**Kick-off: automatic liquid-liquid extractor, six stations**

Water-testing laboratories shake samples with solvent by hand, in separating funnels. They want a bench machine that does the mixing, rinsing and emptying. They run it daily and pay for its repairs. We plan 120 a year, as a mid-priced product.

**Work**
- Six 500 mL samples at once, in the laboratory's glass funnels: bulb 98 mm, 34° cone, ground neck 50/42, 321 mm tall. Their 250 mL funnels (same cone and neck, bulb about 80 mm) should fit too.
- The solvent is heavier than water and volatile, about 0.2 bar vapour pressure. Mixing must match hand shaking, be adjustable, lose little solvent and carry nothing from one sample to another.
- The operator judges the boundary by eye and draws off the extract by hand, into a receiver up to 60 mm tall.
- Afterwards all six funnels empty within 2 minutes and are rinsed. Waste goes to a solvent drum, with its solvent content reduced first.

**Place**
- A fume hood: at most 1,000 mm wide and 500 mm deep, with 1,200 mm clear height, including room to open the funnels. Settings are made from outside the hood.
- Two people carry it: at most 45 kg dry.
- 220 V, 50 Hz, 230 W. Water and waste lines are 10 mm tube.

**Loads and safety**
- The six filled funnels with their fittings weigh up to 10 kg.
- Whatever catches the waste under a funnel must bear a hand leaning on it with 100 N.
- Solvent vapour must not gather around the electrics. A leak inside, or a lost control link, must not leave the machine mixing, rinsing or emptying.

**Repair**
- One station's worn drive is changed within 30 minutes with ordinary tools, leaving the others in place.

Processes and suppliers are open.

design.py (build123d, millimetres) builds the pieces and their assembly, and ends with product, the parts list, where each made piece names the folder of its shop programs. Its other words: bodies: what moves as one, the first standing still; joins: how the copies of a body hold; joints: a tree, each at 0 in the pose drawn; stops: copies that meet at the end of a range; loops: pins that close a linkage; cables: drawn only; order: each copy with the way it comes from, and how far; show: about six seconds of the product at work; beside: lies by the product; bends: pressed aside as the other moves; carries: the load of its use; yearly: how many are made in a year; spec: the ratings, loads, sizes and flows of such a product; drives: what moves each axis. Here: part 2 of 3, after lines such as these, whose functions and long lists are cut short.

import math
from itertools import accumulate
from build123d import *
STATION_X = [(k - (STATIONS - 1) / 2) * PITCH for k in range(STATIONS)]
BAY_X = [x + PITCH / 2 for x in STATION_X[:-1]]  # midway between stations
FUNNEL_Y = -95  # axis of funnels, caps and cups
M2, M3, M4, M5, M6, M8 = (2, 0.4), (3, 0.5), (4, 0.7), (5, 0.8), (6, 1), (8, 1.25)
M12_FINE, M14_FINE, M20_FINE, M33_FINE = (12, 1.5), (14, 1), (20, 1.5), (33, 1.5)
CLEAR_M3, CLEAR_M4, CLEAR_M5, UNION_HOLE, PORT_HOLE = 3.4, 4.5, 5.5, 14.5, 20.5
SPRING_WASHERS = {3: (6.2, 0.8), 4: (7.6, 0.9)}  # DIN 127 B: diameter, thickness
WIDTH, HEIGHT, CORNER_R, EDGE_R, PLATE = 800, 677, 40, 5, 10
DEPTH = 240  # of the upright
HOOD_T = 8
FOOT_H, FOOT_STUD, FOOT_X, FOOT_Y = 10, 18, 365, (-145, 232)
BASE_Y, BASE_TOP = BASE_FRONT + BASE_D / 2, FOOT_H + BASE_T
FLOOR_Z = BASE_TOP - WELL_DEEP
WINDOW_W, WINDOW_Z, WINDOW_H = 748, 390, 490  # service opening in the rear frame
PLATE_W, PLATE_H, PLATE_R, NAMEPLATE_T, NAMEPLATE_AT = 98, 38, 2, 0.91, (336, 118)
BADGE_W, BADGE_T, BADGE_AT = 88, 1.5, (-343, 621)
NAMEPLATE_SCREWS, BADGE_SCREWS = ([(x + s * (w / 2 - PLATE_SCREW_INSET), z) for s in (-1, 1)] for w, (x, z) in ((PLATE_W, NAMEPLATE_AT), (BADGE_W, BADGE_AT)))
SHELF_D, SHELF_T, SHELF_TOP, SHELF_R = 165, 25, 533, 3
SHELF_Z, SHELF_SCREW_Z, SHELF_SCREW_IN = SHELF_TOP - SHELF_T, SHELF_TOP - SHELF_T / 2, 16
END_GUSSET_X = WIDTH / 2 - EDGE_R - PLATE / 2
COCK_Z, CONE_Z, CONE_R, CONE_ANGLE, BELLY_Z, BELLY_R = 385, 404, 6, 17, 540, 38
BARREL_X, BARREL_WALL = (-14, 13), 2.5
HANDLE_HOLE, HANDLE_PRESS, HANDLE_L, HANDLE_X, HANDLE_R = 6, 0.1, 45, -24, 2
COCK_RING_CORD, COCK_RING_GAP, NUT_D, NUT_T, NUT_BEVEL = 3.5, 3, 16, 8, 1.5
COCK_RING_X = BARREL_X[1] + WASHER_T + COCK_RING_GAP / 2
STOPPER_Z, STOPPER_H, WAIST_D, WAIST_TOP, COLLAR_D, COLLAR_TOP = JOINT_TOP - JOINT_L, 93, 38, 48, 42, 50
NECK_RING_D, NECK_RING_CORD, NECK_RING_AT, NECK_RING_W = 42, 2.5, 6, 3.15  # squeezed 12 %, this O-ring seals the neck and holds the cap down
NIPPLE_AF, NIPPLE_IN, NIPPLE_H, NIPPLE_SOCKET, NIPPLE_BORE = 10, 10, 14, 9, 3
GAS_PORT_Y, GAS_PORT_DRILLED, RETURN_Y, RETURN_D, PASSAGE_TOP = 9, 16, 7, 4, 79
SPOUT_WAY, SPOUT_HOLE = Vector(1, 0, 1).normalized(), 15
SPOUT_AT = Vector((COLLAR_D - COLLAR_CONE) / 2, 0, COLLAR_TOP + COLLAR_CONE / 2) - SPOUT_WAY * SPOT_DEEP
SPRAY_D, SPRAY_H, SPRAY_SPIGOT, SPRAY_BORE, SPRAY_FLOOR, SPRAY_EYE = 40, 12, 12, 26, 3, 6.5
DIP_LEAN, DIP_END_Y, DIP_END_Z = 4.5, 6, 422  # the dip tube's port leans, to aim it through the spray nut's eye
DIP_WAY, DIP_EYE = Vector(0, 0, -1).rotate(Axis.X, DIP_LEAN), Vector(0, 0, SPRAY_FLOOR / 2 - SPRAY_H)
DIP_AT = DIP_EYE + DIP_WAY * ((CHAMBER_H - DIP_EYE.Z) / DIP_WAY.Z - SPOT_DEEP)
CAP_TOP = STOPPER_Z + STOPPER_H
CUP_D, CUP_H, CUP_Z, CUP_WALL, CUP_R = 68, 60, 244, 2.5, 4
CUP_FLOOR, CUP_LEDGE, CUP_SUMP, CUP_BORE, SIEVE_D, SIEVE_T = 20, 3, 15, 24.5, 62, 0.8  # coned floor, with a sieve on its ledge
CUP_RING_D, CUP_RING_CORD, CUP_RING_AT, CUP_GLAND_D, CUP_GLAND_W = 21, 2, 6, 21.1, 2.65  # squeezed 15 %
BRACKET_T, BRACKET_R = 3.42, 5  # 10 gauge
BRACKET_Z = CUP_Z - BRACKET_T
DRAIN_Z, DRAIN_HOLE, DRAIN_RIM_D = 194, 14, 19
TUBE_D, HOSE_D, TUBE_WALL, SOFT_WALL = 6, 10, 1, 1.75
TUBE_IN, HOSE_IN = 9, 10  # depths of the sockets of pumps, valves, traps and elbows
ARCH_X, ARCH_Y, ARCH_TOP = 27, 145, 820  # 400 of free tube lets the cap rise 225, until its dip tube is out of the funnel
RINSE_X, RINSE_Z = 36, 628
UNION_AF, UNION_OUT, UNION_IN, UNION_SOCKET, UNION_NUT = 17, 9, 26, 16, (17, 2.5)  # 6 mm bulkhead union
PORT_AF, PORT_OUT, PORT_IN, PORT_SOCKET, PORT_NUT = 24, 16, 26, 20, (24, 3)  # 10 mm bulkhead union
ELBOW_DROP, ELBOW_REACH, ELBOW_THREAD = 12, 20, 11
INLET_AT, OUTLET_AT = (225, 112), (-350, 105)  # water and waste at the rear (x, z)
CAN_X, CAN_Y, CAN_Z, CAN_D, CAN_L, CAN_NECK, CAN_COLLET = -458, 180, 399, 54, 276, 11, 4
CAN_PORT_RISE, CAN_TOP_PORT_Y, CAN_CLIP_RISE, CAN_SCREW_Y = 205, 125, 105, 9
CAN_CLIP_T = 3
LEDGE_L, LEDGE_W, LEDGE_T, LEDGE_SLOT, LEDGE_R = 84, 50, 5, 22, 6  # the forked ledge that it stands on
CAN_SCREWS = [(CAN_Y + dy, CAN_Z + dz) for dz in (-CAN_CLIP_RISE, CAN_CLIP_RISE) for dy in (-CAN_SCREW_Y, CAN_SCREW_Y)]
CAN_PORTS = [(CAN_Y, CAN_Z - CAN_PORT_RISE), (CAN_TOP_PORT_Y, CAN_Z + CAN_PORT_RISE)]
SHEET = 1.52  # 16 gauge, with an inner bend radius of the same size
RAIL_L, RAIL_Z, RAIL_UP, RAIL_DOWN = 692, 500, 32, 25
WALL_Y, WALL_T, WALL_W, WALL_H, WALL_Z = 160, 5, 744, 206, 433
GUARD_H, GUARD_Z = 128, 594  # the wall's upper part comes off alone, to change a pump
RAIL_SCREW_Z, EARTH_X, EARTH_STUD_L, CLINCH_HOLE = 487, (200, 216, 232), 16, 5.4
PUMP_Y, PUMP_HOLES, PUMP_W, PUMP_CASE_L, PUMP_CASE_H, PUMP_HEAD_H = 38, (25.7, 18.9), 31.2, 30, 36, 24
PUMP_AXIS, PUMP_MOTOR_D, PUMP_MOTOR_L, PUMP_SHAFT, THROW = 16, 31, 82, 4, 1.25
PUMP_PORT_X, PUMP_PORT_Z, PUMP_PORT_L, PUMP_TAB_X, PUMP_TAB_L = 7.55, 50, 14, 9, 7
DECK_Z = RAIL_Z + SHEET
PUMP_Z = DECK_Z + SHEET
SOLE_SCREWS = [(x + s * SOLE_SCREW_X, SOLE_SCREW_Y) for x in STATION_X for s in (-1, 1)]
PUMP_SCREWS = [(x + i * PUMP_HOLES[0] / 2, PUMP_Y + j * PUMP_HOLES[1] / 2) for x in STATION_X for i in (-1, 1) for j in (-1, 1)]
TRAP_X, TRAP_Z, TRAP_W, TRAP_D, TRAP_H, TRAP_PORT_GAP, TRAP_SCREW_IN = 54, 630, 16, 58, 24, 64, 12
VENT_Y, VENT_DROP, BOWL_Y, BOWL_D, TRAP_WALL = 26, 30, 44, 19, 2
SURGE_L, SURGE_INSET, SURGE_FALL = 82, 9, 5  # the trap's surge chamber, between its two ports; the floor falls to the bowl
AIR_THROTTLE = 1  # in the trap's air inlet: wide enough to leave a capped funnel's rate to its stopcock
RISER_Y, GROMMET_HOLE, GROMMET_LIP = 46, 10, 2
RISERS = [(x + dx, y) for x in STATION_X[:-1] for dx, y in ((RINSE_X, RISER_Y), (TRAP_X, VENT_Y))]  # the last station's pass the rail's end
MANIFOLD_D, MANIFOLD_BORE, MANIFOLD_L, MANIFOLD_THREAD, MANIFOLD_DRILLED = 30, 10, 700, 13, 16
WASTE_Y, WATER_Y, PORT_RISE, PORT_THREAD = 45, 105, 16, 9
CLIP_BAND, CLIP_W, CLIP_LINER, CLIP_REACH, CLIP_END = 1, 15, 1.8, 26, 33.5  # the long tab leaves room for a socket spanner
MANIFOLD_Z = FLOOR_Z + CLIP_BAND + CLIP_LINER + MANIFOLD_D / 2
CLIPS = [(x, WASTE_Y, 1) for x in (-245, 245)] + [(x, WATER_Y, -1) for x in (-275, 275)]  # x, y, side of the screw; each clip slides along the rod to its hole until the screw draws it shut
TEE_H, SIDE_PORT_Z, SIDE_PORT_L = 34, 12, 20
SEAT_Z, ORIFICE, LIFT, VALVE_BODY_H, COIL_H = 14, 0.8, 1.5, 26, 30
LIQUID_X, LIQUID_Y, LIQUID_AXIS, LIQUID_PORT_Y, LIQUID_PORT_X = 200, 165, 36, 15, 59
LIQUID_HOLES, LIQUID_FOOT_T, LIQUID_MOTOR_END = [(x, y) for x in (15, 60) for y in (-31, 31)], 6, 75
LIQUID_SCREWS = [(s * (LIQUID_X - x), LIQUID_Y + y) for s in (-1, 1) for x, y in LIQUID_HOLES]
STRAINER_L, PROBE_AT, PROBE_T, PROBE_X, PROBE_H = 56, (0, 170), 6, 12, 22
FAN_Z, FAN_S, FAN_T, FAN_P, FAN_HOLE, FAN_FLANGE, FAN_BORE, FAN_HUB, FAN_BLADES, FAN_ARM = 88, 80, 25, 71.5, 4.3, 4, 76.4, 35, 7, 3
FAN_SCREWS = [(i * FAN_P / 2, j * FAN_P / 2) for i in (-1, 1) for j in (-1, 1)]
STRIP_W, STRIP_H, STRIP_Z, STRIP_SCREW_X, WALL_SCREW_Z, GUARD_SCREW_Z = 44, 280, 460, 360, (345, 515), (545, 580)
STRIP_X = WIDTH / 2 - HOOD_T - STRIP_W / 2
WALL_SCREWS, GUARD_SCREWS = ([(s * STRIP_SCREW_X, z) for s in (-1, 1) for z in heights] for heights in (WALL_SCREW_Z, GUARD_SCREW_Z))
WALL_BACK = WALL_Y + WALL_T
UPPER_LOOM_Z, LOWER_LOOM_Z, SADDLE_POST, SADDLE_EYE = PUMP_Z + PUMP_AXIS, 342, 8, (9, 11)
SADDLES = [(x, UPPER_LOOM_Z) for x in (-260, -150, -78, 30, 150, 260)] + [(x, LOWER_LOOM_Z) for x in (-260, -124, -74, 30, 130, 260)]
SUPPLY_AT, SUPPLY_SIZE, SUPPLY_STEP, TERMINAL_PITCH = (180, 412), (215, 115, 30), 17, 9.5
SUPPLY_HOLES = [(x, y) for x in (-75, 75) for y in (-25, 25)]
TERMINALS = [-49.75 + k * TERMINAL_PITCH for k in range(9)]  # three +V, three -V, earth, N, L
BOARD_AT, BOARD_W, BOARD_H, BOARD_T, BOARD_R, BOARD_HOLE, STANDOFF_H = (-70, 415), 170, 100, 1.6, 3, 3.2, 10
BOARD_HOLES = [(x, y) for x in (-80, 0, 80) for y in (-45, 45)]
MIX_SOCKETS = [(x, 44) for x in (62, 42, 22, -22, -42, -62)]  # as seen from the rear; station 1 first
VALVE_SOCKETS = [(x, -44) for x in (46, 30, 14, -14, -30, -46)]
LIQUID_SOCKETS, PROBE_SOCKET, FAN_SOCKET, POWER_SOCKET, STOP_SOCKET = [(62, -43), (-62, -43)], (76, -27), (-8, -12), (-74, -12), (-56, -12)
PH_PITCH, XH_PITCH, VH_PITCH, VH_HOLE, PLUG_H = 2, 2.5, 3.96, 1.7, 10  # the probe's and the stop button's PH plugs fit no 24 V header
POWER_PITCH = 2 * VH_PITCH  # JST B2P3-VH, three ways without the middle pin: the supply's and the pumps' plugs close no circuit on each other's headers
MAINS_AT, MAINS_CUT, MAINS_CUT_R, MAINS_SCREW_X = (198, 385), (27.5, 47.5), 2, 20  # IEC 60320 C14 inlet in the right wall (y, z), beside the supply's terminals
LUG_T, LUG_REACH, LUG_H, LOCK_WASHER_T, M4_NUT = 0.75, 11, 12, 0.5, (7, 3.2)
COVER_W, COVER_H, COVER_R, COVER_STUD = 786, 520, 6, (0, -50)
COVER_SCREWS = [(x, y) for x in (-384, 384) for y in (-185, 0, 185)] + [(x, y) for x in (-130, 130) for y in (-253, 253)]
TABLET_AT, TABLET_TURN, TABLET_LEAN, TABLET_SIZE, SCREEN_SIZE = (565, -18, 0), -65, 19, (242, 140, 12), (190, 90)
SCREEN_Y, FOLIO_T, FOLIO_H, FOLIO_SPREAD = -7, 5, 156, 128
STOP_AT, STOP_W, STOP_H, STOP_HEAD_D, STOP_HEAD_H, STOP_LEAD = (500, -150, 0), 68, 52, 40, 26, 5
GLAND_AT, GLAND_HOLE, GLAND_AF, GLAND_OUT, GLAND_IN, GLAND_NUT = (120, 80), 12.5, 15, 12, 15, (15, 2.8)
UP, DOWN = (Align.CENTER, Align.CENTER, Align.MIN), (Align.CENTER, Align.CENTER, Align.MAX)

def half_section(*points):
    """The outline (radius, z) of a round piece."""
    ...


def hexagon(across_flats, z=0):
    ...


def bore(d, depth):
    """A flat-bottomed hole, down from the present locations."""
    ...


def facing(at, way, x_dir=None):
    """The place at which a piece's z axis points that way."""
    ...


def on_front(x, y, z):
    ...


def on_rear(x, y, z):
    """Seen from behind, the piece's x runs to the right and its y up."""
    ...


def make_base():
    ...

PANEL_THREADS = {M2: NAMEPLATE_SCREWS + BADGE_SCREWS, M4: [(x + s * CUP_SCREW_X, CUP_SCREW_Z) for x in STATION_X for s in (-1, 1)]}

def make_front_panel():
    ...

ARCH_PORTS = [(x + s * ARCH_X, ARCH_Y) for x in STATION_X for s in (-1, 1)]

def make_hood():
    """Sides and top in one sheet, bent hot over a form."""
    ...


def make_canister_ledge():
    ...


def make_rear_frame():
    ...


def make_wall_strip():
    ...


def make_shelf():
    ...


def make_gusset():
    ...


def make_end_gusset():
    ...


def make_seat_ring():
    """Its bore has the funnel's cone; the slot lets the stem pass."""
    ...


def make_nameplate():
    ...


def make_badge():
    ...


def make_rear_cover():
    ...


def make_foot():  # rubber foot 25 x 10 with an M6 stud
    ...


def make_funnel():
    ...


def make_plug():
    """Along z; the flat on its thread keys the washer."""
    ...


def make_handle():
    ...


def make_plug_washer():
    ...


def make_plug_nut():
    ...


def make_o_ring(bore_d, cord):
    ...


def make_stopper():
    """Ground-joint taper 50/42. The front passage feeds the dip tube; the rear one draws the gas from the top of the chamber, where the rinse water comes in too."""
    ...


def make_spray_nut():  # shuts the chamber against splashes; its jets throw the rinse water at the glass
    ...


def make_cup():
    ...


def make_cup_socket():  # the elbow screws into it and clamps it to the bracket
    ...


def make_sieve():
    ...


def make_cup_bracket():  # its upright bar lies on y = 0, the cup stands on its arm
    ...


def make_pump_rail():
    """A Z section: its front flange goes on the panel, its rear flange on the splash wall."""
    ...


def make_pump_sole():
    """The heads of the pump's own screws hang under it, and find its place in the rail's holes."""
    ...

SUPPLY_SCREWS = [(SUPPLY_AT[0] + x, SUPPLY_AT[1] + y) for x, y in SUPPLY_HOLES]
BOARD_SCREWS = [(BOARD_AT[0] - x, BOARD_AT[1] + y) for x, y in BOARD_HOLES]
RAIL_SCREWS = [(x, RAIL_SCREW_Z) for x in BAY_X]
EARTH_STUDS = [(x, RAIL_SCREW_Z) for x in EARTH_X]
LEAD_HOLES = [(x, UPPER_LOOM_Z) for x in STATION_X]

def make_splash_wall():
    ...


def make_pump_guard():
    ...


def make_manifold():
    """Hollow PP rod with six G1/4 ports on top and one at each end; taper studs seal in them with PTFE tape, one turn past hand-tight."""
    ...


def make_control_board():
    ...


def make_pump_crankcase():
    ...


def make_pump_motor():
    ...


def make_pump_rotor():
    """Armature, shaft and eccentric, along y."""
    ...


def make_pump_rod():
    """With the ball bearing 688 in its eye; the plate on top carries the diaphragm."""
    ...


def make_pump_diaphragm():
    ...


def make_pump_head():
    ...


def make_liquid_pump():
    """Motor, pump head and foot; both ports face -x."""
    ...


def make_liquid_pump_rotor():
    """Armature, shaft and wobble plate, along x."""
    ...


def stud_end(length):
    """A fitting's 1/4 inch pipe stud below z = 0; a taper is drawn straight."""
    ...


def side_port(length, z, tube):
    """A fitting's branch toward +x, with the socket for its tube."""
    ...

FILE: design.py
def make_valve_body():
    with BuildPart() as body:
        stud_end(PORT_THREAD + 1)
        extrude(hexagon(22), 5)
        Cylinder(10.5, VALVE_BODY_H, align=UP)
        Cylinder(5.5, VALVE_BODY_H + COIL_H + 3, align=UP)  # core tube
        with Locations((0, -8)):
            Cylinder(1.5, VALVE_BODY_H + 3, align=UP)  # keys the coil
        side_port(SIDE_PORT_L, SIDE_PORT_Z + 4, TUBE_D)
        with Locations((0, 0, SEAT_Z)):
            bore(ORIFICE, SEAT_Z)
            with Locations((0, 0, -1)):
                bore(4, SEAT_Z + PORT_THREAD)
            Cylinder(7, 5, align=UP, mode=Mode.SUBTRACT)
            Cylinder(4.55, 28 + LIFT, align=UP, mode=Mode.SUBTRACT)
        with Locations(facing((SIDE_PORT_L, 0, SIDE_PORT_Z + 4), (1, 0, 0))):
            bore(3.6, SIDE_PORT_L - 6)
    return body.part


def make_valve_plunger():
    with BuildPart() as plunger:
        Cylinder(4.5, 28, align=UP)
    return plunger.part


def make_valve_coil():
    with BuildPart() as coil:
        with BuildSketch(), Locations((0, 2)):
            RectangleRounded(22, 28, 4)
        extrude(amount=COIL_H)
        Hole(5.5)
        with Locations((0, -8)):
            Cylinder(1.5, 3, align=UP, mode=Mode.SUBTRACT)
        with Locations(on_rear(0, 16, COIL_H / 2)), GridLocations(11, 0, 2, 1):
            Box(0.8, 6.3, PUMP_TAB_L, align=UP)
    return coil.part


def surge_section(wall):
    """The trap's surge chamber from the side, that far inside its outer face."""
    front, length = BOWL_Y - PLATE, SURGE_L - wall
    roof, floor = -SURGE_INSET - wall, SURGE_INSET - TRAP_PORT_GAP + wall
    with BuildSketch(Plane.YZ) as section:
        Polygon((front, roof), (front, floor), (front + length, floor + length * math.tan(math.radians(SURGE_FALL))), (front + length, roof), align=None)
    return section.sketch


def make_droplet_trap():
    """Screwed to the panel at its origin. The pump sucks from the tip of the bowl, so that what is caught goes straight back to the funnel."""
    top, valves, bowl, inner = 10, VENT_Y - PLATE, BOWL_Y - PLATE, BOWL_D / 2 - TRAP_WALL
    with BuildPart() as trap:
        with Locations((0, 0, top)):
            Box(TRAP_W, bowl, TRAP_H, align=(Align.CENTER, Align.MIN, Align.MAX))
        fillet(trap.edges().filter_by(Axis.Y), 1.5)
        with Locations((0, bowl, top + 2)):
            Cylinder(BOWL_D / 2, TRAP_PORT_GAP + top + 10, align=DOWN)
        extrude(surge_section(0), BOWL_D / 2, both=True)
        with Locations([on_rear(0, TRAP_D, z) for z in (0, -TRAP_PORT_GAP)]):
            Cylinder(6.5, TRAP_D - bowl, align=DOWN)
            bore(TUBE_D, TUBE_IN)
            bore(3.6, TRAP_D - bowl)
        with Locations((0, bowl, 10 - TRAP_PORT_GAP)):
            Cylinder(inner, TRAP_PORT_GAP - 4, align=UP, mode=Mode.SUBTRACT)
            Cone(2.5, inner, 12.5, align=DOWN, mode=Mode.SUBTRACT)
        extrude(surge_section(TRAP_WALL), inner, both=True, mode=Mode.SUBTRACT)
        with Locations((0, valves, -VENT_DROP)):
            Cylinder(6, VENT_DROP, align=UP)  # relief valve, shut
            Cylinder(TUBE_D / 2, TUBE_IN, align=UP, mode=Mode.SUBTRACT)
        with Locations((0, valves, top + 8)):
            Cylinder(5, 8, align=DOWN)  # air inlet valve, shut
            bore(AIR_THROTTLE, 4)
            with Locations((0, 0, -6)):
                bore(3.6, VENT_DROP - TUBE_IN + top)
        with Locations(on_rear(0, bowl, -7)):
            bore(3, bowl - valves)
        with Locations(on_front(0, 0, 0)):
            bore(M4[0], TRAP_SCREW_IN)
    return trap.part


def make_strainer():
    """Its stem plugs into the rinse pump's inlet."""
    with BuildPart() as strainer:
        revolve(half_section((3.5, -HOSE_IN), (HOSE_D / 2, -HOSE_IN), (HOSE_D / 2, 3), (14, 6), (14, 42), (8, 45), (8, STRAINER_L), (HOSE_D / 2, STRAINER_L),
                             (HOSE_D / 2, STRAINER_L - HOSE_IN), (3.5, STRAINER_L - HOSE_IN), (3.5, 41), (12, 40), (12, 8), (3.5, 7)), Axis.Z)
    return strainer.part


def make_leak_probe():
    """Its prism points at the floor, and sees any liquid that wets it."""
    with BuildPart() as probe:
        with BuildSketch():
            SlotOverall(40, 16)
            Circle(CLEAR_M4 / 2, mode=Mode.SUBTRACT)
        extrude(amount=PROBE_T)
        with Locations((PROBE_X, 0)):
            Cylinder(5, PROBE_H, align=UP)
            Box(10, 16, 4, align=UP, mode=Mode.SUBTRACT)
            with Locations((0, 0, 4)):
                Cone(0.3, 3.8, 3.5, align=DOWN)
    return probe.part


def make_fan_frame():
    """It blows out through its face z = 0; the leads leave toward -y."""
    with BuildPart() as frame:
        with BuildSketch(Plane.XY, Plane.XY.offset(FAN_T - FAN_FLANGE)):
            RectangleRounded(FAN_S, FAN_S, 3.5)
            with Locations(FAN_SCREWS):
                Circle(FAN_HOLE / 2, mode=Mode.SUBTRACT)
        extrude(amount=FAN_FLANGE)
        Cylinder(FAN_S / 2 - 0.2, FAN_T, align=UP)
        Hole(FAN_BORE / 2)
        Cylinder(FAN_HUB / 2, FAN_ARM, align=UP)  # the motor's base
        with PolarLocations(0, 2, angular_range=180):
            Box(FAN_BORE + 1, 5.6, FAN_ARM, align=UP)
        with Locations((0, -FAN_HUB / 2)):
            Box(4.3, FAN_S / 2, 1.5, align=(Align.CENTER, Align.MAX, Align.MIN), mode=Mode.SUBTRACT)  # the leads' channel
    return frame.part


def make_fan_rotor():  # its blades are drawn flat
    low, high, tip = FAN_ARM + 0.4, FAN_T - 0.5, FAN_BORE / 2 - 1
    with BuildPart() as rotor:
        with Locations((0, 0, (low + high) / 2)):
            with PolarLocations(FAN_HUB / 2 - 4, FAN_BLADES):
                Box(tip, 22, 1.2, rotation=(55, 0, 0), align=(Align.MIN, Align.CENTER, Align.CENTER))
            Cylinder(FAN_HUB / 2, high - low)
            Cylinder(tip, high - low, mode=Mode.INTERSECT)
    return rotor.part


# ---- Fittings and the canister (bought)


def make_union(tube, thread, across_flats, outside, inside, socket):
    """A bulkhead union with a tube socket at each end; a nut holds it from inside."""
    with BuildPart() as union:
        extrude(hexagon(across_flats), outside)
        Cylinder(thread[0] / 2, inside, align=DOWN)
        with Locations((0, 0, outside), facing((0, 0, -inside), (0, 0, -1))):
            bore(tube, socket)
        Hole(tube / 2 - TUBE_WALL)
    return union.part


def make_nipple():
    """The tube goes over its spigot, and the cap nut clamps it; the nut is drawn in one with the body."""
    with BuildPart() as nipple:
        extrude(hexagon(NIPPLE_AF), 4)
        Cylinder(4, NIPPLE_H, align=UP)
        extrude(hexagon(NIPPLE_AF, NIPPLE_H), -8.5)
        Cylinder(M6[0] / 2, NIPPLE_IN, align=DOWN)
        with Locations((0, 0, NIPPLE_H)):
            bore(TUBE_D, NIPPLE_SOCKET)
        Cylinder(TUBE_D / 2 - TUBE_WALL, NIPPLE_H - 1, align=UP)
        Hole(NIPPLE_BORE / 2)
    return nipple.part


def make_elbow():
    with BuildPart() as elbow:
        stud_end(ELBOW_THREAD)
        extrude(hexagon(16), 4)
        Cylinder(7.3, ELBOW_DROP + 7.6, align=UP)
        fillet(elbow.edges().sort_by(Axis.Z)[-1], 0.4)
        side_port(ELBOW_REACH, ELBOW_DROP, HOSE_D)
        with Locations((0, 0, ELBOW_DROP + 4.5)):
            bore(8.4, ELBOW_DROP + 4.5 + ELBOW_THREAD)
        with Locations(facing((ELBOW_REACH, 0, ELBOW_DROP), (1, 0, 0))):
            bore(8, ELBOW_REACH)
    return elbow.part


def make_tee():
    with BuildPart() as tee:
        stud_end(PORT_THREAD + 1)
        extrude(hexagon(16), 5)
        Cylinder(7.3, TEE_H, align=UP)
        side_port(SIDE_PORT_L, SIDE_PORT_Z, TUBE_D)
        with Locations((0, 0, TEE_H)):
            bore(HOSE_D, HOSE_IN)
        Hole(4)
        with Locations(facing((SIDE_PORT_L, 0, SIDE_PORT_Z), (1, 0, 0))):
            bore(4, SIDE_PORT_L)
    return tee.part


def make_end_plug():
    with BuildPart() as plug:
        stud_end(ELBOW_THREAD)
        extrude(hexagon(16), 5)
    return plug.part


def make_grommet(hole, inner, rim, panel):
    """Its lips slope, and fold as it is pushed through."""
    top, bottom = GROMMET_LIP, -panel - GROMMET_LIP
    with BuildPart() as grommet:
        revolve(half_section((inner / 2, top), (rim / 2 - 1.5, top), (rim / 2, 0), (hole / 2, 0), (hole / 2, -panel), (rim / 2, -panel), (rim / 2 - 1.5, bottom), (inner / 2, bottom)), Axis.Z)
    return grommet.part


def make_pipe_clip():  # P-clip with its rubber lining; the pipe runs along y
    outer = MANIFOLD_D / 2 + CLIP_LINER + CLIP_BAND
    with BuildPart() as clip:
        with BuildSketch(Plane.XZ):
            Rectangle(CLIP_END, 2 * CLIP_BAND, align=Align.MIN)
            with Locations((0, outer)):
                Circle(outer)
                Circle(MANIFOLD_D / 2, mode=Mode.SUBTRACT)
        extrude(amount=CLIP_W / 2, both=True)
        with Locations((CLIP_REACH, 0, 2 * CLIP_BAND)):
            bore(6.4, 2 * CLIP_BAND)
    return clip.part


def make_canister():
    r, end = CAN_D / 2, CAN_L / 2
    with BuildPart() as can:
        revolve(half_section((4, 0), (r, 0), (r, end - 14), (r - 0.8, end - 13), (r, end - 12), (r, end - 4), (r - 4, end), (10, end), (10, end + CAN_NECK), (HOSE_D / 2, end + CAN_NECK),
                             (HOSE_D / 2, end + 1), (4, end + 1)), Axis.Z)
        mirror(about=Plane.XY)
        Cylinder(r - 2.5, CAN_L - 8, mode=Mode.SUBTRACT)
    return can.part


def make_carbon_charge():
    with BuildPart() as charge:
        Cylinder(CAN_D / 2 - 2.5, CAN_L - 24)
        with HexLocations(6, 3, 3):
            Hole(2)
    return charge.part


def make_collet():
    with BuildPart() as collet:
        Cylinder(7, CAN_COLLET, align=UP)
        Hole(HOSE_D / 2)
    return collet.part


def make_canister_clip():
    """Sold for 2 inch, it is drawn sprung open round the canister; its foot lies on the side wall."""
    reach = -WIDTH / 2 - CAN_X
    with BuildPart() as clip:
        with BuildSketch():
            Circle(CAN_D / 2 + CAN_CLIP_T)
            Rectangle(reach, 28, align=(Align.MIN, Align.CENTER))
            Circle(CAN_D / 2, mode=Mode.SUBTRACT)
            Rectangle(CAN_D, 46, align=(Align.MAX, Align.CENTER), mode=Mode.SUBTRACT)
        extrude(amount=7, both=True)
        with Locations([facing((reach, s * CAN_SCREW_Y, 0), (1, 0, 0)) for s in (-1, 1)]):
            bore(M4[0], 12)
    return clip.part


# ---- Tubes (bought by the metre), each where it lies at its station or in the housing


def tube(d, path, wall=TUBE_WALL):
    with BuildPart() as swept:
        with BuildSketch(Plane(path @ 0, z_dir=path % 0)):
            Circle(d / 2)
            Circle(d / 2 - wall, mode=Mode.SUBTRACT)
        sweep(path=path)
    return swept.part


def laid(radius, *corners):
    """Straight runs with bends of one radius."""
    with BuildLine() as path:
        FilletPolyline(*corners, radius=radius)
    return path.wire()


def hanging(start, way_out, through, end, way_in, leads=(NIPPLE_SOCKET + 2, UNION_SOCKET + 2)):
    """A free curve between two sockets, straight where it sits in them."""
    first, last = Vector(start) + Vector(way_out) * leads[0], Vector(end) - Vector(way_in) * leads[1]
    points = [first, *map(Vector, through), last]
    run = [0, *accumulate((b - a).length for a, b in zip(points, points[1:]))]
    with BuildLine() as path:
        Line(start, first)
        add(Edge.make_spline(points, [Vector(way_out), Vector(way_in)], parameters=run, scale=False))
        Line(last, end)
    return path.wire()


def arch(side, *through):
    start = (0, FUNNEL_Y + side * GAS_PORT_Y, CAP_TOP + NIPPLE_H - NIPPLE_SOCKET)
    return hanging(start, (0, 0, 1), [(side * x, y, ARCH_TOP - drop) for x, y, drop in through], (side * ARCH_X, ARCH_Y, HEIGHT + UNION_OUT - UNION_SOCKET), (0, 0, -1))


def make_feed_arch():
    return tube(TUBE_D, arch(-1, (4, -78, 34), (13, 20, 0), (24, 118, 36)))


def make_return_arch():
    return tube(TUBE_D, arch(1, (4, -64, 32), (13, 30, -2), (24, 122, 32)))


CAP = Vector(0, FUNNEL_Y, STOPPER_Z)


def loop(*through):
    return hanging(CAP + SPOUT_AT + SPOUT_WAY * (NIPPLE_H - NIPPLE_SOCKET), SPOUT_WAY, through, (RINSE_X, UNION_SOCKET - UNION_OUT, RINSE_Z), (0, 1, 0))


def make_rinse_loop():
    """It hangs behind the next funnel's neck."""
    return tube(TUBE_D, loop((54, -92, 674), (90, -76, 662), (122, -54, 632), (135, -40, 592), (120, -36, 564), (90, -38, 557), (58, -44, 574), (41, -42, 606)))


def make_end_loop():
    """The shorter loop of the two outer stations."""
    return tube(TUBE_D, loop((54, -92, 675), (90, -76, 663), (126, -56, 636), (144, -40, 600), (120, -38, 574), (84, -48, 587), (50, -44, 615)))


def make_dip_tube():
    """The funnel's cone guides its tip."""
    eye = Vector(0, 0, STOPPER_Z) + DIP_EYE
    start = Vector(0, 0, STOPPER_Z) + DIP_AT + DIP_WAY * (NIPPLE_H - NIPPLE_SOCKET)
    return tube(TUBE_D, laid(1000, start, eye + DIP_WAY * (DIP_END_Y / DIP_WAY.Y), (0, DIP_END_Y, DIP_END_Z)))


UNION_TOP = HEIGHT - UNION_IN + UNION_SOCKET  # floors of the sockets that the inner tubes end in
PUMP_SOCKET = (PUMP_Y + PUMP_CASE_L / 2 + PUMP_PORT_L - TUBE_IN, PUMP_Z + PUMP_PORT_Z)
TRAP_SOCKET_Y = PLATE + TRAP_D - TUBE_IN
FITTING_Z = MANIFOLD_Z + PORT_RISE
LIQUID_Z, LIQUID_SOCKET_X = FLOOR_Z + LIQUID_AXIS, LIQUID_X + LIQUID_PORT_X - HOSE_IN
SIDE_SOCKET_X, REAR_SOCKET_Y = -WIDTH / 2 + PORT_IN - PORT_SOCKET, DEPTH - PORT_IN + PORT_SOCKET


def make_feed_tube():  # pump to arch
    y, z = PUMP_SOCKET
    return tube(TUBE_D, laid(30, (-PUMP_PORT_X, y, z), (-PUMP_PORT_X, ARCH_Y - 15, z), (-ARCH_X, ARCH_Y, z + 70), (-ARCH_X, ARCH_Y, UNION_TOP)))


def make_return_tube():  # arch to trap
    return tube(TUBE_D, laid(20, (ARCH_X, ARCH_Y, UNION_TOP), (ARCH_X, ARCH_Y, TRAP_Z), (TRAP_X, 85, TRAP_Z), (TRAP_X, TRAP_SOCKET_Y, TRAP_Z)))


def make_suction_tube():  # trap to pump, falling all the way
    y, z = PUMP_SOCKET
    trap_z = TRAP_Z - TRAP_PORT_GAP
    return tube(TUBE_D, laid(23, (TRAP_X, TRAP_SOCKET_Y, trap_z), (TRAP_X, 100, trap_z), (PUMP_PORT_X, 100, z), (PUMP_PORT_X, y, z)))


def make_vent_tube():  # relief valve to waste manifold; it only lets out
    z, top = FITTING_Z + SIDE_PORT_Z, TRAP_Z - VENT_DROP + TUBE_IN
    return tube(TUBE_D, laid(30, (TRAP_X, VENT_Y, top), (TRAP_X, VENT_Y, z + 200), (TRAP_X, WASTE_Y, z + 80), (TRAP_X, WASTE_Y, z), (SIDE_PORT_L - HOSE_IN, WASTE_Y, z)))


def make_rinse_tube():  # valve to loop
    z = FITTING_Z + SIDE_PORT_Z + 4
    return tube(TUBE_D, laid(20, (SIDE_PORT_L - HOSE_IN, WATER_Y, z), (44, WATER_Y, z), (44, WATER_Y, 200), (RINSE_X, RISER_Y, 400), (RINSE_X, RISER_Y, RINSE_Z), (RINSE_X, UNION_IN - UNION_SOCKET, RINSE_Z)))


def make_drain_hose():
    z = BRACKET_Z - ELBOW_DROP
    return tube(HOSE_D, laid(25, (0, FUNNEL_Y + ELBOW_REACH - HOSE_IN, z), (0, -64, z), (0, -12, DRAIN_Z), (0, WASTE_Y, DRAIN_Z), (0, WASTE_Y, FITTING_Z + TEE_H - HOSE_IN)))


def manifold_elbow(side, y):
    """Centre of the elbow on a manifold's end, and the way from there to the line of its pump's port."""
    centre = Vector(side * (MANIFOLD_L / 2 + ELBOW_DROP), y, MANIFOLD_Z)
    corner = Vector(centre.X, LIQUID_Y - LIQUID_PORT_Y, LIQUID_Z)
    return centre, corner, (corner - centre).normalized()


def manifold_hose(side, y):
    centre, corner, way = manifold_elbow(side, y)
    return laid(28, centre + way * (ELBOW_REACH - HOSE_IN), corner, (side * LIQUID_SOCKET_X, corner.Y, corner.Z))


def make_waste_hose():  # manifold to waste pump
    return tube(HOSE_D, manifold_hose(-1, WASTE_Y))


def make_water_hose():  # rinse pump to manifold
    return tube(HOSE_D, manifold_hose(1, WATER_Y), SOFT_WALL)


def make_inlet_hose():  # rear inlet to strainer; its loop gives, so that the strainer can be drawn
    (x, z), y = INLET_AT, LIQUID_Y + LIQUID_PORT_Y
    return tube(HOSE_D, laid(30, (x, REAR_SOCKET_Y, z), (x, y, z), (372, y, LIQUID_Z + 70), (372, y, LIQUID_Z), (LIQUID_SOCKET_X + STRAINER_L, y, LIQUID_Z)), SOFT_WALL)


def make_riser_hose():  # waste pump to the canister's upper port
    (y, z), low = CAN_PORTS[1], LIQUID_Y + LIQUID_PORT_Y
    return tube(HOSE_D, laid(20, (-LIQUID_SOCKET_X, low, LIQUID_Z), (-300, low, LIQUID_Z), (-300, low, 170), (-353, y, 280), (-353, y, z), (SIDE_SOCKET_X, y, z)))


def make_outlet_hose():  # the canister's lower port to the rear outlet, falling all the way, so that the carbon drains
    (y, z), (x, low) = CAN_PORTS[0], OUTLET_AT
    return tube(HOSE_D, laid(22, (SIDE_SOCKET_X, y, z), (x, y, z), (x, y, low), (x, REAR_SOCKET_Y, low)))


def canister_hose(way, port):
    start, end = (CAN_X, CAN_Y, CAN_Z + way * (CAN_L / 2 + 1)), (-WIDTH / 2 - PORT_OUT + PORT_SOCKET, *port)
    return hanging(start, (0, 0, way), [], end, (1, 0, 0), (16, PORT_SOCKET + 1))


def make_lower_canister_hose():
    return tube(HOSE_D, canister_hose(-1, CAN_PORTS[0]))


def make_upper_canister_hose():
    return tube(HOSE_D, canister_hose(1, CAN_PORTS[1]))


# ---- Electrics (bought)


def make_power_supply():
    length, width, height = SUPPLY_SIZE
    strip_x = (length - SUPPLY_STEP) / 2
    with BuildPart() as supply:
        Box(length, width, 1.5, align=UP)
        with Locations((-SUPPLY_STEP / 2, 0)):
            Box(length - SUPPLY_STEP, width, height, align=UP)
        with Locations((strip_x - 1, TERMINALS[4])):
            Box(SUPPLY_STEP - 2, 9 * TERMINAL_PITCH + 1.5, 17, align=UP)
            with GridLocations(0, TERMINAL_PITCH, 1, 10):
                Box(SUPPLY_STEP - 2, 1.5, 25, align=UP)
        with Locations([(strip_x, y, 17) for y in TERMINALS]):
            Cylinder(3.3, 2.5, align=UP)
        with Locations((-SUPPLY_STEP / 2, 0, height)), GridLocations(12, 34, 15, 3):
            Box(4, 26, 1, align=DOWN, mode=Mode.SUBTRACT)  # vents
        with Locations(SUPPLY_HOLES):
            Cylinder(M4[0] / 2, 4, align=UP, mode=Mode.SUBTRACT)
    return supply.part


def make_terminal_cover():
    with BuildPart() as cover:
        with Locations((SUPPLY_SIZE[0] / 2, TERMINALS[4], SUPPLY_SIZE[2] - 0.5)):
            for length, height in ((SUPPLY_STEP - 0.3, 1.2), (1.2, 7)):
                Box(length, 9 * TERMINAL_PITCH + 1.5, height, align=(Align.MAX, Align.CENTER, Align.MAX))
    return cover.part


MAINS_TABS = {"L": (-7, -15.5), "N": (7, -15.5), "earth": (0, -11.5), "L in": (-4, 10.5), "N in": (4, 10.5), "L out": (-4, 17.5), "N out": (4, 17.5)}
MAINS_BEHIND, MAINS_TAB_L, SUNK_HEAD = 24, 8, 6.72  # the head is that of ISO 10642 M3


def make_mains_inlet():
    with BuildPart() as inlet:
        with BuildSketch():
            RectangleRounded(31, 51.5, 2)
            SlotOverall(50, 12)
        extrude(amount=3)
        with BuildSketch():
            RectangleRounded(MAINS_CUT[0] - 0.4, MAINS_CUT[1] - 0.4, 2.3)
        extrude(amount=-MAINS_BEHIND)
        with BuildSketch(Plane.XY.offset(3)), Locations((0, -13.5)):
            Polygon((-12.3, -8.3), (12.3, -8.3), (12.3, 3.3), (7.3, 8.3), (-7.3, 8.3), (-12.3, 3.3), align=None)
        extrude(amount=-16.5, mode=Mode.SUBTRACT)
        with Locations([(*MAINS_TABS[pin], -14) for pin in ("L", "N", "earth")]):
            Box(2, 4, 15.5, align=UP)
        with Locations([(*at, -MAINS_BEHIND) for at in MAINS_TABS.values()]):
            Box(0.8, 4.8, MAINS_TAB_L, align=DOWN)
        with Locations((0, 14, 3)):
            Box(19.2, 13, 9, align=DOWN, mode=Mode.SUBTRACT)  # the rocker's well
        with Locations((0, 0.3, 3)):
            Box(23, 7, 1, align=UP)  # fuse drawer
        with Locations([(s * MAINS_SCREW_X, 0, 3) for s in (-1, 1)]):
            CounterSinkHole(CLEAR_M3 / 2, SUNK_HEAD / 2, 3, 90)
    return inlet.part


def make_rocker():
    with BuildPart() as rocker:
        with BuildSketch(Plane.XZ):
            Polygon((-8.2, -3), (8.2, -3), (8.8, 3.2), (0, 1.8), (-8.8, 3.2), align=None)
        extrude(amount=6.45, both=True)
    return rocker.part


def make_connector(pitch, poles=2):
    """A keyed header with its plug."""
    with BuildPart() as connector:
        Box((poles - 1) * pitch + 4.9, 5.75, 7, align=UP)
        Box((poles - 1) * pitch + 3.2, 4.1, PLUG_H, align=UP)
    return connector.part


def make_ring_terminal():
    with BuildPart() as lug:
        with BuildSketch(), Locations((0, LUG_REACH / 2 - 1)):
            SlotOverall(LUG_REACH + 6, 8, rotation=90)
        extrude(amount=LUG_T)
        with Locations((0, LUG_REACH)):
            Cylinder(2.15, LUG_H, align=UP)
        Hole(2.15)
    return lug.part


def make_wire_saddle():
    """The loom runs through its eye along x."""
    width, height = SADDLE_EYE
    with BuildPart() as saddle:
        with BuildSketch(Plane.YZ), Locations((0, SADDLE_POST + 1.5 + height / 2)):
            RectangleRounded(width + 3, height + 3, 2)
            RectangleRounded(width, height, 0.5, mode=Mode.SUBTRACT)
        extrude(amount=2, both=True)
        Cylinder(3.5, SADDLE_POST + 1, align=UP)
        Cylinder(M3[0] / 2, SADDLE_POST, align=UP, mode=Mode.SUBTRACT)
    return saddle.part


# ---- Standard parts

PAN_HEADS = {2: (4, 1.6), 3: (5.6, 2.4), 4: (8, 3.1), 5: (9.5, 3.7)}  # ISO 7045: diameter, height


def make_screw(d, length):
    head, height = PAN_HEADS[d]
    with BuildPart() as screw:
        Cylinder(head / 2, height, align=UP)
        fillet(screw.edges().sort_by(Axis.Z)[-1], height / 2)
        Cylinder(d / 2, length, align=DOWN)
        with Locations((0, 0, height)), PolarLocations(0, 2, angular_range=180):
            Box(d, d / 4, height / 2, align=DOWN, mode=Mode.SUBTRACT)
    return screw.part


def make_sunk_screw(length):  # ISO 10642 M3
    with BuildPart() as screw:
        Cone(M3[0] / 2, SUNK_HEAD / 2, (SUNK_HEAD - M3[0]) / 2, align=DOWN)
        Cylinder(M3[0] / 2, length, align=DOWN)
        extrude(hexagon(2), -1.1, mode=Mode.SUBTRACT)
    return screw.part


def make_cap_screw(length):  # ISO 4762 M4
    with BuildPart() as screw:
        Cylinder(3.5, 4, align=UP)
        Cylinder(M4[0] / 2, length, align=DOWN)
        extrude(hexagon(3, 4), -2, mode=Mode.SUBTRACT)
    return screw.part


def make_bolt(length):  # ISO 4017 M6
    with BuildPart() as bolt:
        extrude(hexagon(10), 4)
        Cylinder(M6[0] / 2, length, align=DOWN)
    return bolt.part


def make_nut(thread, across_flats, height):
    with BuildPart() as nut:
        extrude(hexagon(across_flats), height)
        Hole(thread[0] / 2)
    return nut.part


def make_spring_washer(d):  # pressed flat
    outer, thickness = SPRING_WASHERS[d]
    with BuildPart() as washer:
        Cylinder(outer / 2, thickness, align=UP)
        Hole((d + 0.1) / 2)
    return washer.part


def make_lock_washer():  # DIN 6798 A 4.3
    with BuildPart() as washer:
        Cylinder(4, LOCK_WASHER_T, align=UP)
        Hole(2.15)
        with PolarLocations(4, 12):
            Box(2, 0.4, LOCK_WASHER_T, align=UP, mode=Mode.SUBTRACT)
    return washer.part


def make_clinch_nut():
    with BuildPart() as nut:
        Cylinder(3.95, 2, align=UP)
        Cylinder(CLINCH_HOLE / 2, 0.9, align=DOWN)
        Hole(M4[0] / 2)
    return nut.part


def make_earth_stud():  # self-clinching; its head lies flush in the sheet and is left out
    with BuildPart() as stud:
        Cylinder(M4[0] / 2, EARTH_STUD_L, align=UP)
    return stud.part


def make_standoff():
    with BuildPart() as standoff:
        extrude(hexagon(5.5), STANDOFF_H)
        Hole(M3[0] / 2)
    return standoff.part


# ---- Tablet (bought)


def make_tablet():
    length, height, thick = TABLET_SIZE
    with BuildPart() as tablet:
        with BuildSketch():
            RectangleRounded(length, height, 9)
        extrude(amount=thick)
        fillet(tablet.edges().group_by(Axis.Z)[-1], 2)
        with Locations((0, SCREEN_Y, thick)):
            Box(*SCREEN_SIZE, 1, align=DOWN, mode=Mode.SUBTRACT)
        with Locations((12 - length / 2, 0, thick)):
            bore(9, 0.6)  # home key
        with BuildSketch(Plane.XY.offset(thick)):
            RectangleRounded(length - 6, height - 6, 6)
            RectangleRounded(length - 8, height - 8, 5, mode=Mode.SUBTRACT)
        extrude(amount=-0.6, mode=Mode.SUBTRACT)  # seam between glass and frame
    return tablet.part


def make_screen():
    with BuildPart() as screen:
        Box(*SCREEN_SIZE, 1, align=DOWN)
    return screen.part


# ---- Stop button (bought)


def make_gland():
    """It grips and seals the stop button's lead; a nut holds it from inside."""
    with BuildPart() as gland:
        extrude(hexagon(GLAND_AF), GLAND_OUT)
        Cylinder(M12_FINE[0] / 2, GLAND_IN, align=DOWN)
        Hole(STOP_LEAD / 2 + 0.1)
    return gland.part


def make_stop_box():
    with BuildPart() as box:
        Box(STOP_W, STOP_W, STOP_H, align=UP)
        fillet(box.edges().filter_by(Axis.Z), 4)
    return box.part


def make_stop_head():
    with BuildPart() as head:
        Cylinder(11, STOP_HEAD_H, align=UP)
        with Locations((0, 0, STOP_HEAD_H)):
            Cylinder(STOP_HEAD_D / 2, 12, align=DOWN)
        fillet(head.edges().sort_by(Axis.Z)[-1], 4)
    return head.part


FOLIO_LEAN = Vector(math.sin(math.radians(TABLET_LEAN)), math.cos(math.radians(TABLET_LEAN)))  # up the front leaf, as (y, z)
FOLIO_FOOT = Vector(TABLET_SIZE[2], 0)
FOLIO_RIDGE = FOLIO_FOOT + FOLIO_LEAN * FOLIO_H


def make_folio_back():
    """The leaf that holds the tablet, with the spine."""
    top, deep = FOLIO_RIDGE, FOLIO_T / FOLIO_LEAN.Y
    with BuildPart() as back:
        with BuildSketch(Plane.YZ):
            Polygon(FOLIO_FOOT, (FOLIO_FOOT.X + deep, 0), (top.X + deep - FOLIO_T * FOLIO_LEAN.X / FOLIO_LEAN.Y, top.Y - FOLIO_T), (top.X + 24, top.Y - FOLIO_T), (top.X + 22, top.Y), top, align=None)
        extrude(amount=TABLET_SIZE[0] / 2 + 2, both=True)
    return back.part


def make_folio_flap():
    top = FOLIO_RIDGE + Vector(24, -FOLIO_T)
    with BuildPart() as flap:
        with BuildSketch(Plane.YZ):
            Polygon((FOLIO_SPREAD - FOLIO_T, 0), (FOLIO_SPREAD, 0), top, (top.X - FOLIO_T, top.Y), align=None)
        extrude(amount=TABLET_SIZE[0] / 2 + 2, both=True)
    return flap.part


def each(piece, places):
    return [place * piece for place in places]


def at_stations(piece, *places):
    """Copies at the same places of every station."""
    return [Pos(x, 0, 0) * place * piece for x in STATION_X for place in places or [Pos()]]


def on_cock(x):
    return facing((x, FUNNEL_Y, COCK_Z), (1, 0, 0), (0, 1, 0))


def on_left(x, y, z, way=-1):
    return facing((x, y, z), (way, 0, 0), (0, 1, 0))


PUMP = Pos(0, PUMP_Y, PUMP_Z)
LIQUID_PUMPS = [Pos(-LIQUID_X, LIQUID_Y, FLOOR_Z), Pos(LIQUID_X, LIQUID_Y, FLOOR_Z) * Rot(0, 0, 180)]  # waste, rinse
BOARD = on_rear(BOARD_AT[0], WALL_BACK + STANDOFF_H, BOARD_AT[1])
SUPPLY = on_rear(SUPPLY_AT[0], WALL_BACK, SUPPLY_AT[1]) * Rot(0, 0, 180)
MAINS = on_left(WIDTH / 2, *MAINS_AT, 1)
COVER = on_rear(0, DEPTH, WINDOW_Z)
FAN = facing((0, DEPTH - PLATE, FAN_Z), (0, -1, 0), (-1, 0, 0))
COVER_EARTH = COVER * Pos(COVER_STUD) * Rot(180, 0, 0)
EARTH_POINTS = [*[on_rear(x, WALL_BACK + M4_NUT[1], z) for x, z in EARTH_STUDS], COVER_EARTH]
PUMP_SEATS = [facing((x, y, DECK_Z), (0, 0, -1)) for x, y in PUMP_SCREWS]

SOLE_SEATS = [Pos(x, y, PUMP_Z) for x, y in SOLE_SCREWS]
FLOOR_SEATS = [Pos(x, y, FLOOR_Z + LIQUID_FOOT_T) for x, y in (*LIQUID_SCREWS, PROBE_AT)]
MOTOR_SOCKETS = [*MIX_SOCKETS, FAN_SOCKET]  # three leads each
FOLIO = Pos(TABLET_AT) * Rot(0, 0, TABLET_TURN)
TABLET = FOLIO * Pos(0, FOLIO_FOOT.X, 0) * Rot(90 - TABLET_LEAN, 0, 0) * Pos(0, TABLET_SIZE[1] / 2 + 4, 0)

if __name__ == "__main__":
    elbow, screw_m4x8, screw_m4x10, screw_m4x16 = make_elbow(), make_screw(4, 8), make_screw(4, 10), make_screw(4, 16)
    union = make_union(TUBE_D, M14_FINE, UNION_AF, UNION_OUT, UNION_IN, UNION_SOCKET)
    port = make_union(HOSE_D, M20_FINE, PORT_AF, PORT_OUT, PORT_IN, PORT_SOCKET)
    screw_m3x6, screw_m3x10, screw_m4x20, washer_m4 = make_screw(3, 6), make_screw(3, 10), make_screw(4, 20), make_spring_washer(4)
    nipple, clinch_nut, nut_m4, union_nut = make_nipple(), make_clinch_nut(), make_nut(M4, *M4_NUT), make_nut(M14_FINE, *UNION_NUT)
    over_m3, over_m4 = (Pos(0, 0, SPRING_WASHERS[d][1]) for d in (3, 4))
    ends = [(-1, WASTE_Y), (1, WATER_Y)]
    assembly = Compound(children=[
        Pos(0, 0, FOOT_H) * make_base(),  # Base-1
        *each(make_foot(), [Pos(s * FOOT_X, y, FOOT_H) for s in (-1, 1) for y in FOOT_Y]),  # Foot
        on_front(0, PLATE, BASE_TOP) * make_front_panel(),  # Front panel-1
        Pos(0, 0, BASE_TOP) * make_hood(),  # Hood-1
        on_rear(0, DEPTH - PLATE, BASE_TOP) * make_rear_frame(),  # Rear frame-1
        *each(make_wall_strip(), [on_front(STRIP_X, WALL_Y, STRIP_Z), on_rear(-STRIP_X, WALL_Y - PLATE, STRIP_Z)]),  # Wall strip
        Pos(0, 0, SHELF_Z) * make_shelf(),  # Shelf-1
        *each(make_gusset(), [facing((x + PLATE / 2, 0, SHELF_Z), (-1, 0, 0), (0, -1, 0)) for x in BAY_X]),  # Gusset
        *each(make_end_gusset(), [facing((s * END_GUSSET_X + PLATE / 2, 0, SHELF_Z), (-1, 0, 0), (0, -1, 0)) for s in (-1, 1)]),  # End gusset
        *at_stations(make_seat_ring(), Pos(0, FUNNEL_Y, SHELF_TOP)),  # Seat ring
        on_front(NAMEPLATE_AT[0], 0, NAMEPLATE_AT[1]) * make_nameplate(),  # Nameplate-1
        on_front(BADGE_AT[0], 0, BADGE_AT[1]) * make_badge(),  # Badge-1
        *each(make_screw(2, 6), [on_front(x, -t, z) for t, places in ((NAMEPLATE_T, NAMEPLATE_SCREWS), (BADGE_T, BADGE_SCREWS)) for x, z in places]),  # Plate screw
        COVER * make_rear_cover(),  # Rear cover-1
        *each(screw_m4x10, [COVER * Pos(x, y, SHEET) for x, y in COVER_SCREWS]),  # Cover screw
        *at_stations(make_funnel(), Pos(0, FUNNEL_Y, 0)),  # Funnel
        *at_stations(make_plug(), on_cock(0)),  # Plug
        *at_stations(make_handle(), Pos(HANDLE_X, FUNNEL_Y, COCK_Z)),  # Handle
        *at_stations(make_plug_washer(), on_cock(BARREL_X[1])),  # Plug washer
        *at_stations(make_o_ring(M8[0], COCK_RING_CORD), on_cock(COCK_RING_X)),  # Plug O-ring
        *at_stations(make_plug_nut(), on_cock(COCK_RING_X + COCK_RING_GAP / 2)),  # Plug nut
        *at_stations(make_stopper(), Pos(CAP)),  # Stopper
        *at_stations(make_o_ring(NECK_RING_D, NECK_RING_CORD), Pos(0, FUNNEL_Y, STOPPER_Z + NECK_RING_AT)),  # Neck O-ring
        *at_stations(make_spray_nut(), Pos(0, FUNNEL_Y, STOPPER_Z - SPRAY_H)),  # Spray nut
        *at_stations(nipple, *[Pos(0, FUNNEL_Y + s * GAS_PORT_Y, CAP_TOP) for s in (-1, 1)]),  # Nipple
        *at_stations(nipple, facing(CAP + SPOUT_AT, SPOUT_WAY)),  # Spout
        *at_stations(nipple, facing(CAP + DIP_AT, DIP_WAY)),  # Dip nipple
        *at_stations(make_dip_tube(), Pos(0, FUNNEL_Y, 0)),  # Dip tube
        *at_stations(make_feed_arch()),  # Feed arch
        *at_stations(make_return_arch()),  # Return arch
        *each(make_rinse_loop(), [Pos(x, 0, 0) for x in STATION_X[1:-1]]),  # Rinse loop
        *each(make_end_loop(), [Pos(x, 0, 0) for x in (STATION_X[0], STATION_X[-1])]),  # End loop
        *each(union, [Pos(x, y, HEIGHT) * Rot(0, 0, 90) for x, y in ARCH_PORTS]),  # Gas union
        *at_stations(union, on_front(RINSE_X, 0, RINSE_Z)),  # Rinse union
        *each(union_nut, [facing((x, y, HEIGHT - HOOD_T), (0, 0, -1), (0, 1, 0)) for x, y in ARCH_PORTS]),  # Gas union nut
        *at_stations(union_nut, on_rear(RINSE_X, PLATE, RINSE_Z) * Rot(0, 0, 30)),  # Rinse union nut
        *at_stations(make_cup_bracket(), Pos(0, 0, BRACKET_Z)),  # Cup bracket
        *each(make_screw(4, 12), [on_front(x, -BRACKET_T, z) for x, z in PANEL_THREADS[M4]]),  # Bracket screw
        *at_stations(make_cup(), Pos(0, FUNNEL_Y, CUP_Z)),  # Cup
        *at_stations(make_cup_socket(), Pos(0, FUNNEL_Y, CUP_Z)),  # Cup socket
        *at_stations(make_o_ring(CUP_RING_D, CUP_RING_CORD), Pos(0, FUNNEL_Y, CUP_Z + CUP_RING_AT)),  # Cup O-ring
        *at_stations(make_sieve(), Pos(0, FUNNEL_Y, CUP_Z + CUP_FLOOR)),  # Sieve
        *at_stations(elbow, facing((0, FUNNEL_Y, BRACKET_Z), (0, 0, -1), (0, 1, 0))),  # Cup elbow
        *at_stations(make_grommet(DRAIN_HOLE, HOSE_D, DRAIN_RIM_D, PLATE), on_front(0, 0, DRAIN_Z)),  # Drain grommet
        *at_stations(make_drain_hose()),  # Drain hose
        Pos(CAN_X, CAN_Y, CAN_Z) * make_canister(),  # Canister-1
        Pos(CAN_X, CAN_Y, CAN_Z) * make_carbon_charge(),  # Carbon charge-1
        *each(make_collet(), [facing((CAN_X, CAN_Y, CAN_Z + s * (CAN_L / 2 + CAN_NECK)), (0, 0, s)) for s in (-1, 1)]),  # Collet
        *each(make_canister_clip(), [Pos(CAN_X, CAN_Y, CAN_Z + s * CAN_CLIP_RISE) for s in (-1, 1)]),  # Canister clip
        *each(screw_m4x16, [on_left(HOOD_T - WIDTH / 2, y, z, 1) for y, z in CAN_SCREWS]),  # Canister screw
        Pos(-WIDTH / 2, CAN_Y, CAN_Z - CAN_L / 2 - LEDGE_T) * make_canister_ledge(),  # Canister ledge-1
        *each(port, [*[on_left(-WIDTH / 2, y, z) for y, z in CAN_PORTS], *[on_rear(x, DEPTH, z) for x, z in (INLET_AT, OUTLET_AT)]]),  # Hose union
        *each(make_nut(M20_FINE, *PORT_NUT), [*[on_left(HOOD_T - WIDTH / 2, y, z, 1) for y, z in CAN_PORTS], *[on_front(x, DEPTH - PLATE, z) for x, z in (INLET_AT, OUTLET_AT)]]),  # Hose union nut
        on_rear(GLAND_AT[0], DEPTH, GLAND_AT[1]) * make_gland(),  # Stop gland-1
        on_front(GLAND_AT[0], DEPTH - PLATE, GLAND_AT[1]) * make_nut(M12_FINE, *GLAND_NUT),  # Gland nut-1
        Pos() * make_lower_canister_hose(),  # Lower canister hose-1
        Pos() * make_upper_canister_hose(),  # Upper canister hose-1
        Pos(0, 0, RAIL_Z) * make_pump_rail(),  # Pump rail-1
        *each(make_screw(5, 25), [on_rear(x, PLATE + SHEET, SHELF_SCREW_Z) for x in BAY_X]),  # Shelf screw
        *each(clinch_nut, [*[on_front(x, WALL_Y - SHEET, z) for x, z in RAIL_SCREWS], *[facing((x, y, RAIL_Z), (0, 0, -1)) for x, y in SOLE_SCREWS]]),  # Clinch nut
        *each(make_grommet(GROMMET_HOLE, 7, 14, SHEET), [Pos(x, y, DECK_Z) for x, y in RISERS]),  # Rail grommet
        *at_stations(make_pump_crankcase(), PUMP),  # Pump crankcase
        *at_stations(make_pump_motor(), PUMP),  # Pump motor
        *at_stations(make_pump_rotor(), PUMP * Pos(0, 0, PUMP_AXIS)),  # Pump rotor
        *at_stations(make_pump_rod(), PUMP * Pos(0, 0, PUMP_AXIS)),  # Pump rod
        *at_stations(make_pump_diaphragm(), PUMP * Pos(0, 0, PUMP_CASE_H)),  # Pump diaphragm
        *at_stations(make_pump_head(), PUMP * Pos(0, 0, PUMP_CASE_H)),  # Pump head
        *each(make_spring_washer(3), PUMP_SEATS),  # Pump washer
        *each(screw_m3x6, [place * over_m3 for place in PUMP_SEATS]),  # Pump screw
        *at_stations(make_pump_sole(), Pos(0, 0, DECK_Z)),  # Pump sole
        *each(washer_m4, SOLE_SEATS),  # Sole washer
        *each(make_cap_screw(8), [place * over_m4 for place in SOLE_SEATS]),  # Sole screw
        *at_stations(make_droplet_trap(), Pos(TRAP_X, PLATE, TRAP_Z)),  # Droplet trap
        *at_stations(screw_m4x20, on_front(TRAP_X, 0, TRAP_Z)),  # Trap screw
        *at_stations(make_feed_tube()),  # Feed tube
        *at_stations(make_return_tube()),  # Return tube
        *at_stations(make_suction_tube()),  # Suction tube
        *at_stations(make_vent_tube()),  # Vent tube
        *at_stations(make_rinse_tube()),  # Rinse tube
        *each(make_manifold(), [Pos(0, y, MANIFOLD_Z) for _, y in ends]),  # Manifold
        *each(elbow, [facing((s * MANIFOLD_L / 2, y, MANIFOLD_Z), (s, 0, 0), manifold_elbow(s, y)[2]) for s, y in ends]),  # Manifold elbow
        *each(make_end_plug(), [on_left(-s * MANIFOLD_L / 2, y, MANIFOLD_Z, -s) for s, y in ends]),  # End plug
        *each(make_pipe_clip(), [Pos(x, y, FLOOR_Z) * Rot(0, 0, 90 * side) for x, y, side in CLIPS]),  # Pipe clip
        *each(make_bolt(16), [Pos(x, y + side * CLIP_REACH, FLOOR_Z + 2 * CLIP_BAND) for x, y, side in CLIPS]),  # Clip screw
        *at_stations(make_tee(), Pos(0, WASTE_Y, FITTING_Z)),  # Tee
        *at_stations(make_valve_body(), Pos(0, WATER_Y, FITTING_Z)),  # Valve body
        *at_stations(make_valve_plunger(), Pos(0, WATER_Y, FITTING_Z + SEAT_Z)),  # Valve plunger
        *at_stations(make_valve_coil(), Pos(0, WATER_Y, FITTING_Z + VALVE_BODY_H)),  # Valve coil
        *each(make_liquid_pump(), LIQUID_PUMPS),  # Liquid pump
        *each(make_liquid_pump_rotor(), [place * Pos(0, 0, LIQUID_AXIS) for place in LIQUID_PUMPS]),  # Liquid pump rotor
        Pos(*PROBE_AT, FLOOR_Z) * make_leak_probe(),  # Leak probe-1
        *each(washer_m4, FLOOR_SEATS),  # Floor washer
        *each(screw_m4x16, [place * over_m4 for place in FLOOR_SEATS]),  # Floor screw
        on_left(LIQUID_X + LIQUID_PORT_X, LIQUID_Y + LIQUID_PORT_Y, LIQUID_Z, 1) * make_strainer(),  # Strainer-1
        Pos() * make_inlet_hose(),  # Inlet hose-1
        Pos() * make_water_hose(),  # Water hose-1
        Pos() * make_waste_hose(),  # Waste hose-1
        Pos() * make_riser_hose(),  # Riser hose-1
        Pos() * make_outlet_hose(),  # Outlet hose-1
        FAN * make_fan_frame(),  # Fan frame-1
        FAN * make_fan_rotor(),  # Fan rotor-1
        *each(screw_m4x20, [on_rear(x, DEPTH, FAN_Z + y) for x, y in FAN_SCREWS]),  # Fan screw
        *each(make_nut(M4, M4_NUT[0], 5), [on_front(x, DEPTH - PLATE - FAN_FLANGE, FAN_Z + y) for x, y in FAN_SCREWS]),  # Fan nut
        on_rear(0, WALL_Y, WALL_Z) * make_splash_wall(),  # Splash wall-1
        on_rear(0, WALL_Y, GUARD_Z) * make_pump_guard(),  # Pump guard-1
        *each(make_screw(4, 14), [on_rear(x, WALL_BACK, z) for x, z in WALL_SCREWS + GUARD_SCREWS]),  # Wall screw
        *each(screw_m4x10, [on_rear(x, WALL_BACK, z) for x, z in RAIL_SCREWS]),  # Rail screw
        *each(make_wire_saddle(), [on_rear(x, WALL_BACK, z) for x, z in SADDLES]),  # Wire saddle
        *each(make_screw(3, 12), [on_front(x, WALL_Y, z) for x, z in SADDLES]),  # Saddle screw
        *each(make_grommet(GROMMET_HOLE, 7, 14, WALL_T), [on_rear(x, WALL_BACK, z) for x, z in LEAD_HOLES]),  # Lead grommet
        SUPPLY * make_power_supply(),  # Power supply-1
        SUPPLY * make_terminal_cover(),  # Terminal cover-1
        *each(screw_m4x8, [on_front(x, WALL_Y, z) for x, z in SUPPLY_SCREWS]),  # Supply screw
        BOARD * make_control_board(),  # Control board-1
        *each(make_standoff(), [on_rear(x, WALL_BACK, z) for x, z in BOARD_SCREWS]),  # Standoff
        *each(screw_m3x10, [on_front(x, WALL_Y, z) for x, z in BOARD_SCREWS]),  # Standoff screw
        *each(screw_m3x6, [BOARD * Pos(x, y, BOARD_T) for x, y in BOARD_HOLES]),  # Board screw
        *each(make_connector(XH_PITCH), [BOARD * Pos(x, y, BOARD_T) for x, y in VALVE_SOCKETS]),  # Lead connector
        *each(make_connector(XH_PITCH, 3), [BOARD * Pos(x, y, BOARD_T) for x, y in MOTOR_SOCKETS]),  # Motor connector
        *each(make_connector(VH_PITCH), [BOARD * Pos(x, y, BOARD_T) for x, y in LIQUID_SOCKETS]),  # Power connector
        BOARD * Pos(*POWER_SOCKET, BOARD_T) * make_connector(POWER_PITCH),  # Supply connector-1
        BOARD * Pos(*PROBE_SOCKET, BOARD_T) * make_connector(PH_PITCH, 3),  # Probe connector-1
        BOARD * Pos(*STOP_SOCKET, BOARD_T) * make_connector(PH_PITCH),  # Stop connector-1
        MAINS * make_mains_inlet(),  # Mains inlet-1
        MAINS * Pos(0, 14, 2) * Rot(0, -9, 0) * make_rocker(),  # Rocker-1
        *each(make_sunk_screw(12), [MAINS * Pos(s * MAINS_SCREW_X, 0, 3) for s in (-1, 1)]),  # Inlet screw
        *each(make_earth_stud(), [place * Pos(0, 0, -SHEET) for place in (*[on_rear(x, WALL_Y, z) for x, z in EARTH_STUDS], COVER_EARTH)]),  # Earth stud
        *each(nut_m4, [on_rear(x, WALL_BACK, z) for x, z in EARTH_STUDS]),  # Stud nut
        *each(make_ring_terminal(), EARTH_POINTS),  # Ring terminal
        *each(make_lock_washer(), [place * Pos(0, 0, LUG_T) for place in EARTH_POINTS]),  # Lock washer
        *each(nut_m4, [place * Pos(0, 0, LUG_T + LOCK_WASHER_T) for place in EARTH_POINTS]),  # Earth nut
        TABLET * make_tablet(),  # Tablet-1
        TABLET * Pos(0, SCREEN_Y, TABLET_SIZE[2]) * make_screen(),  # Screen-1
        FOLIO * make_folio_back(),  # Folio back-1
